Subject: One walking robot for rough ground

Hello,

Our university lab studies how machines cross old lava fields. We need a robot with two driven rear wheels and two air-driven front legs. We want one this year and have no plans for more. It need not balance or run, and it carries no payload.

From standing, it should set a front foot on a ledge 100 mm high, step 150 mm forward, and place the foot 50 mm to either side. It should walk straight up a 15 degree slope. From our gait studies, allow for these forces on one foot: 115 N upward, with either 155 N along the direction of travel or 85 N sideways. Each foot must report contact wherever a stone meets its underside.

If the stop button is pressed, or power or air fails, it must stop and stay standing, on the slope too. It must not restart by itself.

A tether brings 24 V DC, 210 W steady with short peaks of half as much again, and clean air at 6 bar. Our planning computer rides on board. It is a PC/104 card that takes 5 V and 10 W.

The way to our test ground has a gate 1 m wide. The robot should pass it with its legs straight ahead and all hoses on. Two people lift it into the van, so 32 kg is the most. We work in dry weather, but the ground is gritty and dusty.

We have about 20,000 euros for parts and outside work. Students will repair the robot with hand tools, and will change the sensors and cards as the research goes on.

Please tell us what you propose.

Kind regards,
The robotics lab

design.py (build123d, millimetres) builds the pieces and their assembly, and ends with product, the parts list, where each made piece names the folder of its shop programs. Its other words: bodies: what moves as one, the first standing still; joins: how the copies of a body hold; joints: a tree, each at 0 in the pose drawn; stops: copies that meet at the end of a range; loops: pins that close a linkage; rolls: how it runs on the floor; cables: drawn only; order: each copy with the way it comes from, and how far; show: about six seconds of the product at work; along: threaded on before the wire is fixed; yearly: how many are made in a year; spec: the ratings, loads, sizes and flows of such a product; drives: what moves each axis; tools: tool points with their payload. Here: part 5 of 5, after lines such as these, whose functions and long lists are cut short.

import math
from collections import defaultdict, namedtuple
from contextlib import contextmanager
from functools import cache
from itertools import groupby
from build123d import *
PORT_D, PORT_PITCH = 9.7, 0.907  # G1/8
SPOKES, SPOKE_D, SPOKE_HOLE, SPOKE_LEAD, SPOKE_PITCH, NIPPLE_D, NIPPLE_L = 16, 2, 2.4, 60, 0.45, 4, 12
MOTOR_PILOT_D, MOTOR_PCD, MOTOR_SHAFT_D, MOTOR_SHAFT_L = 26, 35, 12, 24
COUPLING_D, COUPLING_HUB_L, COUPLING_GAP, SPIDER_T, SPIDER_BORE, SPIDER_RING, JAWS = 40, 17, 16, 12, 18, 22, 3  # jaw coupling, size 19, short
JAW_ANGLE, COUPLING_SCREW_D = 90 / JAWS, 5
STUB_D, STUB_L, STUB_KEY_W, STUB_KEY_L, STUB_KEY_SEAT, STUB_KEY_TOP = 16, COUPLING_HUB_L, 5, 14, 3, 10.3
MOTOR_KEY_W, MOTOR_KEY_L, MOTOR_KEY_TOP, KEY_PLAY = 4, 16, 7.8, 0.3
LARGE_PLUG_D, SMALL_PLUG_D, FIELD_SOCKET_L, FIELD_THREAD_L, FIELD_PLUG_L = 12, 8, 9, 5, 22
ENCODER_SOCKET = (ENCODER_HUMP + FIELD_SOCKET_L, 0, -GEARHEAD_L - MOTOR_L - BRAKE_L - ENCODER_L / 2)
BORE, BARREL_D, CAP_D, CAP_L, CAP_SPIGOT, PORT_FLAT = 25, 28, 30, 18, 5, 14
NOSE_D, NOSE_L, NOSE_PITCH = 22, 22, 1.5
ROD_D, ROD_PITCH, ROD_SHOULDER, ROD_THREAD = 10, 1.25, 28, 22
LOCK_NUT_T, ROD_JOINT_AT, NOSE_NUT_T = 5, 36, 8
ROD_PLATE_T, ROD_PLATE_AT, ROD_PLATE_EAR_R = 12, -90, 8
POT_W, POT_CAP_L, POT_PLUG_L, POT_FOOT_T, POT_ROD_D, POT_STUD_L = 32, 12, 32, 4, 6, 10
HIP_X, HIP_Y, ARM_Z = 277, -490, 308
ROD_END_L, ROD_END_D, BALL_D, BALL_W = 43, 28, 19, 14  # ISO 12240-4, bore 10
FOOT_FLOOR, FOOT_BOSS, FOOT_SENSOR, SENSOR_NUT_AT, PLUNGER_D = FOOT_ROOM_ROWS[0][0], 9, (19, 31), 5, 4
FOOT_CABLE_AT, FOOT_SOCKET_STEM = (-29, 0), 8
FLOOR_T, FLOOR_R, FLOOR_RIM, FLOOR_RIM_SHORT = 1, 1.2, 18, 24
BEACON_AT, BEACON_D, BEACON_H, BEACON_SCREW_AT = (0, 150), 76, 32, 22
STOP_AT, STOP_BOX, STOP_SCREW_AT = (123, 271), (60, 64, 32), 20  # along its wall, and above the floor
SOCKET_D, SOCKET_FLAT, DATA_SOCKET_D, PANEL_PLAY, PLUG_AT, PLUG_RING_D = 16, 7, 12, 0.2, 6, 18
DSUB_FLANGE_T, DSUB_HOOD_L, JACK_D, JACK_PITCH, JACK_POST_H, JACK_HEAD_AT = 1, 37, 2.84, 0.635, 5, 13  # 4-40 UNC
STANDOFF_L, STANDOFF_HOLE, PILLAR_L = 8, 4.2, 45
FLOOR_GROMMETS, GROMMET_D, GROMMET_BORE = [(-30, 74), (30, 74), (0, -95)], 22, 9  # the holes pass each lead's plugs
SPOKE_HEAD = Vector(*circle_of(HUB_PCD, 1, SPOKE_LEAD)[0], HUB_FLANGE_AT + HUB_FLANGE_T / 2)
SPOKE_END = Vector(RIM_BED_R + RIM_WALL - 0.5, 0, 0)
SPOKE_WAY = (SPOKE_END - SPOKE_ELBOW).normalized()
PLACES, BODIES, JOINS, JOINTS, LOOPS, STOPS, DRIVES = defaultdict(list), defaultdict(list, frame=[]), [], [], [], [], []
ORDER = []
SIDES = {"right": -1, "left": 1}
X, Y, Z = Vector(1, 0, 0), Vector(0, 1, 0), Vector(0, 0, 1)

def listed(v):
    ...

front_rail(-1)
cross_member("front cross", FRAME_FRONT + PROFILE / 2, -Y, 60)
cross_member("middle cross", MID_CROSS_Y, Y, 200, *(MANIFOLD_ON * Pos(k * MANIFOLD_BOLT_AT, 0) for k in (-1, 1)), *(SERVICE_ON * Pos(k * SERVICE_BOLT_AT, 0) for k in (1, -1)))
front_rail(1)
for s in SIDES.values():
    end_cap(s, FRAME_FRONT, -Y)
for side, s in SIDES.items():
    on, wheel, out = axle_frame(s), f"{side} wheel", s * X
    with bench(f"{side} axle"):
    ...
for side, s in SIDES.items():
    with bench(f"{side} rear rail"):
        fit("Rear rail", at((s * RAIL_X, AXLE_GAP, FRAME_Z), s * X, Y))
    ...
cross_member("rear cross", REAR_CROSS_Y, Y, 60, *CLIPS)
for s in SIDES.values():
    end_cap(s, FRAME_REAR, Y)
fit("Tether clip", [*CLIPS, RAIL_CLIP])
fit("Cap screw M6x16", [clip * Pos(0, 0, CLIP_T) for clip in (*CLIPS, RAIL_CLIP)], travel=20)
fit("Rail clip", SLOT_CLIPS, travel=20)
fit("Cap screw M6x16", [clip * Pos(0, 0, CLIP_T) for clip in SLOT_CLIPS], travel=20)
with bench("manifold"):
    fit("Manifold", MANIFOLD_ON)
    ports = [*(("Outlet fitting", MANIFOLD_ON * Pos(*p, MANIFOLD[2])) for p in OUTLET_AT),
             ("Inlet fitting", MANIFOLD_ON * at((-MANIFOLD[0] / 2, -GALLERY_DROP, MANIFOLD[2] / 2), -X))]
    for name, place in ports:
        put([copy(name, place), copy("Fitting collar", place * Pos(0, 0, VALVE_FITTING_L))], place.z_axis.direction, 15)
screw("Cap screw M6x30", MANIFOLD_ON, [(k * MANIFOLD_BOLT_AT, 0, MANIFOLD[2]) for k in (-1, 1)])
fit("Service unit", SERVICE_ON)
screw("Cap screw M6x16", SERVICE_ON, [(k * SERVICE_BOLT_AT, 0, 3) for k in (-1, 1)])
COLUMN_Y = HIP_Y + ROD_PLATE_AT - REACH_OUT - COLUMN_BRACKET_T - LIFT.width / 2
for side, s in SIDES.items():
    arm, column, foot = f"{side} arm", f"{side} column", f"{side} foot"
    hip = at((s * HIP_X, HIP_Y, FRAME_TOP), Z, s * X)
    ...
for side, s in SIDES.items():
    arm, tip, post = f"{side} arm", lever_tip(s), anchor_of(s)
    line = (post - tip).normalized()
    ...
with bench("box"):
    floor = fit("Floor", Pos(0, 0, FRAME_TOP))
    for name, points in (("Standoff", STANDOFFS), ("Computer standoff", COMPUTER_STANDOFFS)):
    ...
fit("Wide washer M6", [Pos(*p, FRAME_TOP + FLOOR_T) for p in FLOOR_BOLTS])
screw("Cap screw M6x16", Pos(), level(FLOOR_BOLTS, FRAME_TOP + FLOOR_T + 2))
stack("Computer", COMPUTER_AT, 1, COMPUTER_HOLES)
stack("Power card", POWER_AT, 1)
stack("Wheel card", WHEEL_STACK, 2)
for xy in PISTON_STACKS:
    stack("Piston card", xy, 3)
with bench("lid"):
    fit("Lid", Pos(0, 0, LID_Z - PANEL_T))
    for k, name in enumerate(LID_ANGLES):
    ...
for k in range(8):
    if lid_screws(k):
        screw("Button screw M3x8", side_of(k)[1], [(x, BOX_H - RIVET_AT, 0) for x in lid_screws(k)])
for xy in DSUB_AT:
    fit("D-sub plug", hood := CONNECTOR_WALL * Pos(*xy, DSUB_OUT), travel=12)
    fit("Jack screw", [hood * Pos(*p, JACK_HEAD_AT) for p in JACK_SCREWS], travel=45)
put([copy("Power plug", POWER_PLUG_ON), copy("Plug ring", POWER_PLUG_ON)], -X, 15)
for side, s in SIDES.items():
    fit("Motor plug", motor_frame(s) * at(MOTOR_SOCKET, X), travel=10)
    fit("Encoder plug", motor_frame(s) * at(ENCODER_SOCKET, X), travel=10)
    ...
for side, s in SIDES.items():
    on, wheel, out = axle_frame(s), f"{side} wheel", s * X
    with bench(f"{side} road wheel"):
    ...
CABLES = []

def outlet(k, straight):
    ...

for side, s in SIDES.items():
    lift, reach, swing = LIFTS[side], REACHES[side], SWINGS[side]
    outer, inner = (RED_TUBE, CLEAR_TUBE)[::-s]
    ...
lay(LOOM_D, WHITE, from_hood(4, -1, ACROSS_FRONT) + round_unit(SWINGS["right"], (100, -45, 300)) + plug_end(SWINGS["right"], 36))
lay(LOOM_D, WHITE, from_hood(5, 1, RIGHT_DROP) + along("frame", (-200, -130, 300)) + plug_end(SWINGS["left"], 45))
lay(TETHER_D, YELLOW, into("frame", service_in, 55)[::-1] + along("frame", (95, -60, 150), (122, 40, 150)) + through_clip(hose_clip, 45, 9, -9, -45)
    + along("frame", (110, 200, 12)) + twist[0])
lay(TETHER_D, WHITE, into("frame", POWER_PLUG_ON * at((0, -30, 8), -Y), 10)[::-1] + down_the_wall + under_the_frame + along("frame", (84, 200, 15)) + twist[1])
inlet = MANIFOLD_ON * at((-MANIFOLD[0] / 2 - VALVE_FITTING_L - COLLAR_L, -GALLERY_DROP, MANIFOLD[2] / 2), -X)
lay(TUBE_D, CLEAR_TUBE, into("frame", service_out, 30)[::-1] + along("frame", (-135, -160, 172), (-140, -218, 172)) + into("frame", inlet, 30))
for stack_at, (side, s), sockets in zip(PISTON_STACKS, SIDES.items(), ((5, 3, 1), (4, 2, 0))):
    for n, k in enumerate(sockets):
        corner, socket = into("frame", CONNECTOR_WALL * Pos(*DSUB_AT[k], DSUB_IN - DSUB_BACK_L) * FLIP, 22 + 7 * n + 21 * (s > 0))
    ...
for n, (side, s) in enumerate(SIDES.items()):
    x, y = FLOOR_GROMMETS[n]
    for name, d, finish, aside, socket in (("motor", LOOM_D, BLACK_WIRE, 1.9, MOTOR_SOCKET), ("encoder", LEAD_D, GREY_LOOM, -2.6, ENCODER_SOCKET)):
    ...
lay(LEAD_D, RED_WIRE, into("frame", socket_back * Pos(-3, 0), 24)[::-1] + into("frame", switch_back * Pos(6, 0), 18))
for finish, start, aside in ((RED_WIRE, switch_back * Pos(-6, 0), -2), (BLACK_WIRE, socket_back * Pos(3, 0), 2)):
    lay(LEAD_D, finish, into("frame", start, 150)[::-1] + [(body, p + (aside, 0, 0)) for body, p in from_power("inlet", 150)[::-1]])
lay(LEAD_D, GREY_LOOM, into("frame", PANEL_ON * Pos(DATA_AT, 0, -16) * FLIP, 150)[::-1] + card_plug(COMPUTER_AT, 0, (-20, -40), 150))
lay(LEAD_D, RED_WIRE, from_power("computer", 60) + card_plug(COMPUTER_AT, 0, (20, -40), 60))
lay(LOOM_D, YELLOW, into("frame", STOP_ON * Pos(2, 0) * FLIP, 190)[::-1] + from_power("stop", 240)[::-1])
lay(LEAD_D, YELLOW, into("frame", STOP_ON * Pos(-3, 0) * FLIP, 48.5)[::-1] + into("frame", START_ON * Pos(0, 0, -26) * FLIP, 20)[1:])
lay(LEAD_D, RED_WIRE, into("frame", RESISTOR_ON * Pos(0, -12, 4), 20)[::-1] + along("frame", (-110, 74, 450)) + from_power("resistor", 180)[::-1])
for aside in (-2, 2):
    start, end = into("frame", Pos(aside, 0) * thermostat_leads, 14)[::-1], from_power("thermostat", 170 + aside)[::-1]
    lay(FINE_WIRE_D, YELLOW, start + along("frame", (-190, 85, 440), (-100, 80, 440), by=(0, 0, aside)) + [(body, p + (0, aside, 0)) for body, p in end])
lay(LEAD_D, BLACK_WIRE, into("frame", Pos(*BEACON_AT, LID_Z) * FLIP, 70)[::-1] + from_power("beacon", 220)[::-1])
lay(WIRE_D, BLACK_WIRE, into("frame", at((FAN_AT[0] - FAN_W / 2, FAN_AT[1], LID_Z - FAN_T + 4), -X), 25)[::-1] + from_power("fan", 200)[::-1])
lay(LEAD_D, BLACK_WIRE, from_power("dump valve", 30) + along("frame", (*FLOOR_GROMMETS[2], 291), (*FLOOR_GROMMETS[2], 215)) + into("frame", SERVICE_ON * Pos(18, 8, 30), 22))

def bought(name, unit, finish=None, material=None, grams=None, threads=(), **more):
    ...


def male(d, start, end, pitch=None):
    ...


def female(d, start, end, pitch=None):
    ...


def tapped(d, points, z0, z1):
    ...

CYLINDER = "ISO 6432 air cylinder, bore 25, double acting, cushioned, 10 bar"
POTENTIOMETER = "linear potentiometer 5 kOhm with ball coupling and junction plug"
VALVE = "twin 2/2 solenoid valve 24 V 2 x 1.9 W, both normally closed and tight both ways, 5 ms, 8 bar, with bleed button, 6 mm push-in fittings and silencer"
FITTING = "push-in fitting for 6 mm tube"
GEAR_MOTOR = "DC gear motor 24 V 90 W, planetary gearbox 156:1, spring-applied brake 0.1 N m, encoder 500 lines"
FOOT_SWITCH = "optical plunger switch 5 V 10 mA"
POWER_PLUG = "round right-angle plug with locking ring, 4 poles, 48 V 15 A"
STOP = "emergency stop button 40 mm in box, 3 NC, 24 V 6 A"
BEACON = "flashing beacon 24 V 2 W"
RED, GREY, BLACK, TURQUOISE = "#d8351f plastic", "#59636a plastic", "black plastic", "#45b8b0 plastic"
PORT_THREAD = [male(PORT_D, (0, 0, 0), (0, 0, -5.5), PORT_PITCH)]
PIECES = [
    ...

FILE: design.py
    bought("Encoder", GEAR_MOTOR, BLACK, "PA6-GF30", 20, [male(SMALL_PLUG_D, ENCODER_SOCKET, Vector(ENCODER_SOCKET) - (FIELD_SOCKET_L - 1) * X, 1)]),
    *(bought(f"{name} plug", f"keyed round plug with locking ring and cable clamp, thread {d} x 1, {kind}", finish, "PA6", grams,
             [female(d, (0, 0, -FIELD_THREAD_L), (0, 0, 0), 1)])
      for name, d, kind, finish, grams in (("Motor", LARGE_PLUG_D, "4 poles, 63 V 12 A", BLACK, 10), ("Encoder", SMALL_PLUG_D, "4 poles, 30 V 3 A", BLACK, 4),
                                           ("Foot", SMALL_PLUG_D, "6 crimp contacts, 30 V 1.5 A", "white plastic", 4))),
    bought("Motor shaft", GEAR_MOTOR, "steel", "steel", 40),
    *(bought(f"{name} coupling hub", f"jaw coupling hub, size 19, short, keyed bore {bore}", "aluminium", "aluminium 7075-T6", grams,
             [female(COUPLING_SCREW_D, (COUPLING_D / 2, 0, COUPLING_HUB_L / 2), (key_top, 0, COUPLING_HUB_L / 2))])
      for name, bore, key_top, grams in (("Axle", STUB_D, STUB_KEY_TOP, 57), ("Motor", MOTOR_SHAFT_D, MOTOR_KEY_TOP, 61))),
    bought("Spider", "jaw coupling spider, size 19, 64 Shore D, 26 N m", "green plastic", "TPU", 7),
    bought("Rim", "bicycle rim ETRTO 305, single wall, 16 holes", "aluminium", "aluminium", 270),
    bought("Spoke", "bicycle spoke 2 x 138", "steel", "stainless steel", 3.6, [male(SPOKE_D, SPOKE_END - SPOKE_HEAD, SPOKE_END - SPOKE_HEAD - 9 * SPOKE_WAY, SPOKE_PITCH)], flexible=True),
    bought("Nipple", "spoke nipple 2 x 12", "nickel", "brass", 1, [female(SPOKE_D, (0, 0, 2), (0, 0, -NIPPLE_L), SPOKE_PITCH)]),
    bought("Tyre", "16 inch knobbly bicycle tyre with tube", "black rubber", "rubber", 520),
    bought("Long barrel", CYLINDER, "aluminium", "aluminium", 86),
    bought("Swing barrel", CYLINDER, "aluminium", "aluminium", 66),
    bought("Front cap", CYLINDER, "black paint", "aluminium", 44, [male(NOSE_D, (0, 0, 0), (0, 0, -NOSE_L), NOSE_PITCH),
            female(PORT_D, (-PORT_FLAT, 0, CAP_L / 2), (6 - PORT_FLAT, 0, CAP_L / 2), PORT_PITCH)]),
    bought("Rear cap", CYLINDER, "black paint", "aluminium", 48, [female(PORT_D, (-PORT_FLAT, 0, -CAP_L / 2), (6 - PORT_FLAT, 0, -CAP_L / 2), PORT_PITCH)]),
    *(bought(f"{size} piston rod", CYLINDER, "chrome", "stainless steel", grams, [male(ROD_D, (0, 0, -ROD_SHOULDER), (0, 0, -ROD_SHOULDER - ROD_THREAD), ROD_PITCH)])
      for size, grams in (("Long", 210), ("Swing", 170))),
    bought("Piston seal", CYLINDER, "black rubber", "rubber NBR", 1),
    bought("Rod seal", CYLINDER, "black rubber", "rubber NBR", 1),
    bought("Piston guide ring", CYLINDER, "white plastic", "acetal", 1),
    bought("Rod bush", CYLINDER, "bronze", "bronze", 4),

    bought("Nose nut", "cylinder nose nut, fine thread 22 x 1.5", "zinc steel", "steel", 16, [female(NOSE_D, (0, 0, 0), (0, 0, NOSE_NUT_T), NOSE_PITCH)]),
    bought("Rod coupling", "floating rod coupling for bore 25", "zinc steel", "steel", 68,
           [male(10, (0, 0, 0), (0, 0, -10)), female(ROD_D, (0, 0, -ROD_PLATE_AT - ROD_JOINT_AT), (0, 0, -ROD_PLATE_AT - ROD_JOINT_AT - 18), ROD_PITCH)]),
    bought("Rod end", "rod end ISO 12240-4, bore 10, female", "zinc steel", "steel", 58, [female(ROD_D, (0, 0, ROD_END_L), (0, 0, ROD_END_L - 20), ROD_PITCH)]),
    bought("Rod end ball", "rod end ISO 12240-4, bore 10, female", "steel", "steel", 16),
    bought("Long potentiometer", POTENTIOMETER, "aluminium", "aluminium", 150),
    bought("Swing potentiometer", POTENTIOMETER, "aluminium", "aluminium", 120),
    bought("Potentiometer cap", POTENTIOMETER, TURQUOISE, "PA6-GF30", 8),
    bought("Potentiometer plug", POTENTIOMETER, BLACK, "PA6-GF30", 18),
    *(bought(f"{size} potentiometer rod", POTENTIOMETER, "chrome", "stainless steel", grams, [male(5, (0, 0, 0), (0, 0, -POT_STUD_L))])
      for size, grams in (("Long", 65), ("Swing", 55))),
    bought("Valve body", VALVE, "aluminium", "aluminium", 28),
    bought("Valve coils", VALVE, BLACK, "PBT-GF30", 36),
    bought("Valve collar", VALVE, RED, "acetal", 0.3),
    bought("Y fitting", FITTING, GREY, "PBT-GF30", 16, PORT_THREAD),
    bought("Elbow fitting", FITTING, GREY, "PBT-GF30", 16, PORT_THREAD),
    bought("Inlet fitting", FITTING, "nickel", "brass", 10, PORT_THREAD),
    bought("Outlet fitting", FITTING, "nickel", "brass", 6, [male(5, (0, 0, 0), (0, 0, -4))]),
    bought("Fitting collar", FITTING, RED, "acetal", 0.3),
    bought("Stem collar", FITTING, RED, "acetal", 0.3),
    bought("Tube plug", "blanking plug for 6 mm push-in fitting", RED, "PA6", 1),
    bought("Service unit", "filter-regulator 0.5 to 8 bar with gauge, quick coupling and dump valve 24 V 2 W", GREY, "PA6-GF30", 210),
    bought("Foot sensor", FOOT_SWITCH, "nickel", "brass", 5, [male(8, (0, 0, 1), (0, 0, FOOT_BOSS), 1)]),
    bought("Plunger", FOOT_SWITCH, "steel", "stainless steel", 1),
    bought("Sensor junction", "terminal block, 6 poles, self-adhesive", "white plastic", "PA6", 4),
    bought("Foot socket", "keyed round panel socket with leads, thread 8 x 1, 6 poles, 30 V 1.5 A", "nickel", "brass", 4,
           [male(SMALL_PLUG_D, (0, 0, 0), (0, 0, -FOOT_SOCKET_STEM), 1), male(SMALL_PLUG_D, (0, 0, FIELD_SOCKET_L), (0, 0, 2.5), 1)]),
    bought("Cable tie", "cable tie 3.6 x 370", "white plastic", "PA6", 1.8, flexible=True),
    bought("Disc tie", "cable tie 2.5 x 100", "white plastic", "PA6", 0.3, flexible=True),
    *(bought(f"{name} tie", "cable tie 3.6 x 140", "white plastic", "PA6", 0.7, flexible=True) for name in ("Barrel", "Column", "Loom")),
    *(bought(f"{name} tie", "cable tie 3.6 x 200", "white plastic", "PA6", 1, flexible=True) for name in ("Potentiometer", "Reach")),
    bought("Saddle tie", "cable tie 3.6 x 300", "white plastic", "PA6", 1.5, flexible=True),
    bought("Band clip", "screw band clip for bore 25 cylinder", "white plastic", "PA6", 5, flexible=True),
    bought("Floor grommet", f"slit grommet {GROMMET_D} x {GROMMET_BORE} for panel {FLOOR_T}", "black rubber", "rubber", 2),
    bought("Stop box", STOP, "#f0a818 plastic", "PC", 85, tapped(4, [(0, -STOP_SCREW_AT), (0, STOP_SCREW_AT)], 0, 9)),
    bought("Stop collar", STOP, BLACK, "PA6", 15),
    bought("Stop button", STOP, RED, "PA6", 12),
    bought("Beacon base", BEACON, BLACK, "ABS", 45, tapped(4, [(-BEACON_SCREW_AT, 0), (BEACON_SCREW_AT, 0)], 0, 9)),
    bought("Beacon lens", BEACON, "#b4401c plastic", "PC", 30),
    bought("Fan", "fan 80 x 80 x 25, 24 V 2 W", BLACK, "PBT-GF30", 70),
    bought("Fan guard", "wire guard for 80 mm fan", "chrome", "steel", 16),
    bought("D-sub socket", "D-sub DA-15 panel socket, 5 A", "nickel", "steel", 9),
    bought("D-sub plug", "D-sub DA-15 plug in metallised hood, 5 A", "chrome", "ABS", 14),
    bought("Jack post", "D-sub jack post, 4-40 UNC", "nickel", "brass", 0.8,
           [male(JACK_D, (0, 0, 0), (0, 0, -6), JACK_PITCH), female(JACK_D, (0, 0, JACK_POST_H), (0, 0, 0.5), JACK_PITCH)]),
    bought("Jack post nut", "hexagon nut, 4-40 UNC", "nickel", "brass", 0.2, [female(JACK_D, (0, 0, 0), (0, 0, 1.6), JACK_PITCH)]),
    bought("Jack screw", "D-sub thumb screw, 4-40 UNC", "nickel", "steel", 2, [male(JACK_D, (0, 0, 1 - JACK_HEAD_AT), (0, 0, -JACK_HEAD_AT - 3.5), JACK_PITCH)]),
    bought("Panel socket", "round panel socket, 4 poles, 48 V 15 A", BLACK, "PA6", 8, [male(SOCKET_D, (0, 0, 0), (0, 0, -9), 1), male(PLUG_RING_D, (0, 0, 1), (0, 0, PLUG_AT), 1)]),
    bought("Socket nut", "panel nut, fine thread 16 x 1", "nickel", "brass", 3, [female(SOCKET_D, (0, 0, 0), (0, 0, 3), 1)]),
    bought("Power plug", POWER_PLUG, BLACK, "PA6", 14),
    bought("Plug ring", POWER_PLUG, BLACK, "PA6", 2, [female(PLUG_RING_D, (0, 0, -4.5), (0, 0, 0.8), 1)]),
    bought("Data socket", "panel socket IEC 61076-2-101, A-coded, 8 poles, 30 V 2 A", "nickel", "brass", 9, [male(DATA_SOCKET_D, (0, 0, 0), (0, 0, -9), 1)]),
    bought("Data socket nut", "panel nut, fine thread 12 x 1", "nickel", "brass", 1, [female(DATA_SOCKET_D, (0, 0, 0), (0, 0, 3), 1)]),
    bought("Start button", "push button 16 mm, 1 NO, 24 V 5 A", "green plastic", "PA6", 8, [male(SOCKET_D, (0, 0, 0), (0, 0, -8), 1)]),
    bought("Braking resistor", "flat braking resistor 4.7 Ohm, 150 W for 1 s", "#6a8f7a paint", "aluminium", 24),
    bought("Thermostat", "thermal cut-out in TO-220 case, 1 NC, opens at 70 C, 48 V 0.5 A", BLACK, "PPS-GF40", 2),
    bought("Main switch", "toggle switch 24 V 20 A", "nickel", "bakelite", 22, [male(12, (0, 0, 0), (0, 0, 9), 0.75)]),
    bought("Switch nut", "panel nut, fine thread 12 x 0.75", "nickel", "brass", 1, [female(12, (0, 0, 0), (0, 0, 2.5), 0.75)]),
    bought("Computer", "PC/104 computer, 200 MHz, 5 V 10 W", "green plastic", "FR4", 130),
    bought("Pillar", "hexagon pillar 45 long, male and female, thread 3", "aluminium", "aluminium", 3,
           [male(3, (0, 0, 0), (0, 0, -6)), female(3, (0, 0, PILLAR_L), (0, 0, PILLAR_L - 8))]),
]


def step(side, other, turn):
    """One leg lifts, reaches forward and comes down, then draws the body after it while the wheels roll."""
    stride = 150
    return [{"move": {f"{side} lift": -100}, "seconds": 0.5},
            {"move": {f"{side} reach": stride, f"{side} swing": turn}, "seconds": 0.8},
            {"move": {f"{side} swing": 0}, "seconds": 0.4},
            {"move": {f"{side} lift": 0}, "seconds": 0.5},
            {"move": {f"{other} lift": -60}, "seconds": 0.3},
            {"move": {f"{side} reach": 0, "roll": stride * (1 + (side == "left"))}, "seconds": 0.9},
            {"move": {f"{other} lift": 0}, "seconds": 0.3}]


product = {
    "name": "Hybrid wheeled and pneumatic legged robot",
    "yearly": 1,
    "pieces": {name: piece for entry in PIECES for name, piece in entry.items()},
    "bodies": dict(BODIES),
    "joins": JOINS,
    "joints": JOINTS,
    "loops": LOOPS,
    "stops": STOPS,
    "drives": DRIVES,
    # It carries no tool or payload; the feet carry the body's front.
    "tools": [{"on": f"Foot body-{k + 1}", "at": [s * HIP_X, COLUMN_Y, 0], "payload_kg": 0} for k, s in enumerate(SIDES.values())],
    "rolls": {"along": [0, -1, 0], "wheels": [["right wheel", "Tyre-1"], ["left wheel", "Tyre-2"]]},
    # Supply: 24 V, 8.8 A and 12 A for seconds, and air at 6 bar come by the tether. 24 V passes the main switch to the power card's 10 A fuse.
    #   24 V standing, 0.7 A: 5 V converter and, by a 1 A fuse, the fan and both wheel cards' logic (thin red leads), which is thus live whenever the computer is.
    #   24 V switched by two relays in series, 8.1 A: both H-bridges and the six piston cards (each with a fuse), and the braking chopper with its resistor.
    #   The relays hold themselves in from that rail, each through its own NC contact of the stop button (yellow lead). One of these loops also
    #     feeds the brakes, and the other dump valve and beacon. Both coils return through the resistor's thermostat and a watchdog's switch:
    #     they drop at 70 C, or 0.1 s after the computer's last pulse. The computer pulses it, and reads the rail, by its 5 V lead.
    #   Only the start button brings the rail back: through the third NC contact, both relays' rest contacts, a 1 A time-lag fuse and 10 Ohm it charges
    #     the cards' 2260 uF with 2.4 A at most. A welded relay leaves its rest contact open, so that the robot won't start.
    #   At a stop, and without power, the brakes hold the wheels, the manifold is vented, and all valves shut: each cylinder keeps its air, and the front stays up.
    #     For service the front is propped, and each chamber is emptied by its bleed button.
    #   5 V, 3 A, from the power card: computer (2 A). Each other card makes 5 V, 0.5 A, for its own logic and sensors. The other 1 A fuses reset by themselves.
    # Each wheel motor (3 A, limited to 4.6 A at stall, which the computer allows for 3 s): 5 A fuse and H-bridge of its wheel card, black lead through the floor
    #   to its plug. The card's own watchdog turns the bridge off and applies the brake 0.1 s after the computer's last pulse, which is also how it parks.
    # Each brake (0.25 A): a switch on that card, two more cores of that lead, and a red lead from the motor's terminals.
    # Each encoder: motion processor of the same card, grey lead through the same grommet to its plug.
    # Each cylinder's four valve coils (80 mA each) and potentiometer: its piston card, by DA-15 plug and loom to the
    #   potentiometer's junction plug, and on by red leads to the coils. Each foot's four sensors: the lift's card, by the white cable and the plug on the foot.
    # The computer reaches all eight controllers by the grey bus leads, and the user by the data socket.
    "cables": CABLES,
    "order": ORDER,
    "show": step("right", "left", 18) + step("left", "right", 18),
    "spec": {"grams": 25000, "volts": 24, "watts": 210, "size": [660, None, None],
             "loads": [{"on": "Foot body-1", "newtons": 115, "way": [0, 0, 1]}, {"on": "Foot body-1", "newtons": 155, "way": [0, -1, 0]},
                       {"on": "Foot body-1", "newtons": 85, "way": [1, 0, 0]}, {"in": "Manifold-1", "bar": 6}],
             "flows": [{"of": "air", "bar": 6, "in": listed((inlet * Pos(0, 0, -8)).position), "out": listed(outlet(0, -8)[1][1]), "bore": 2.5}]},
}
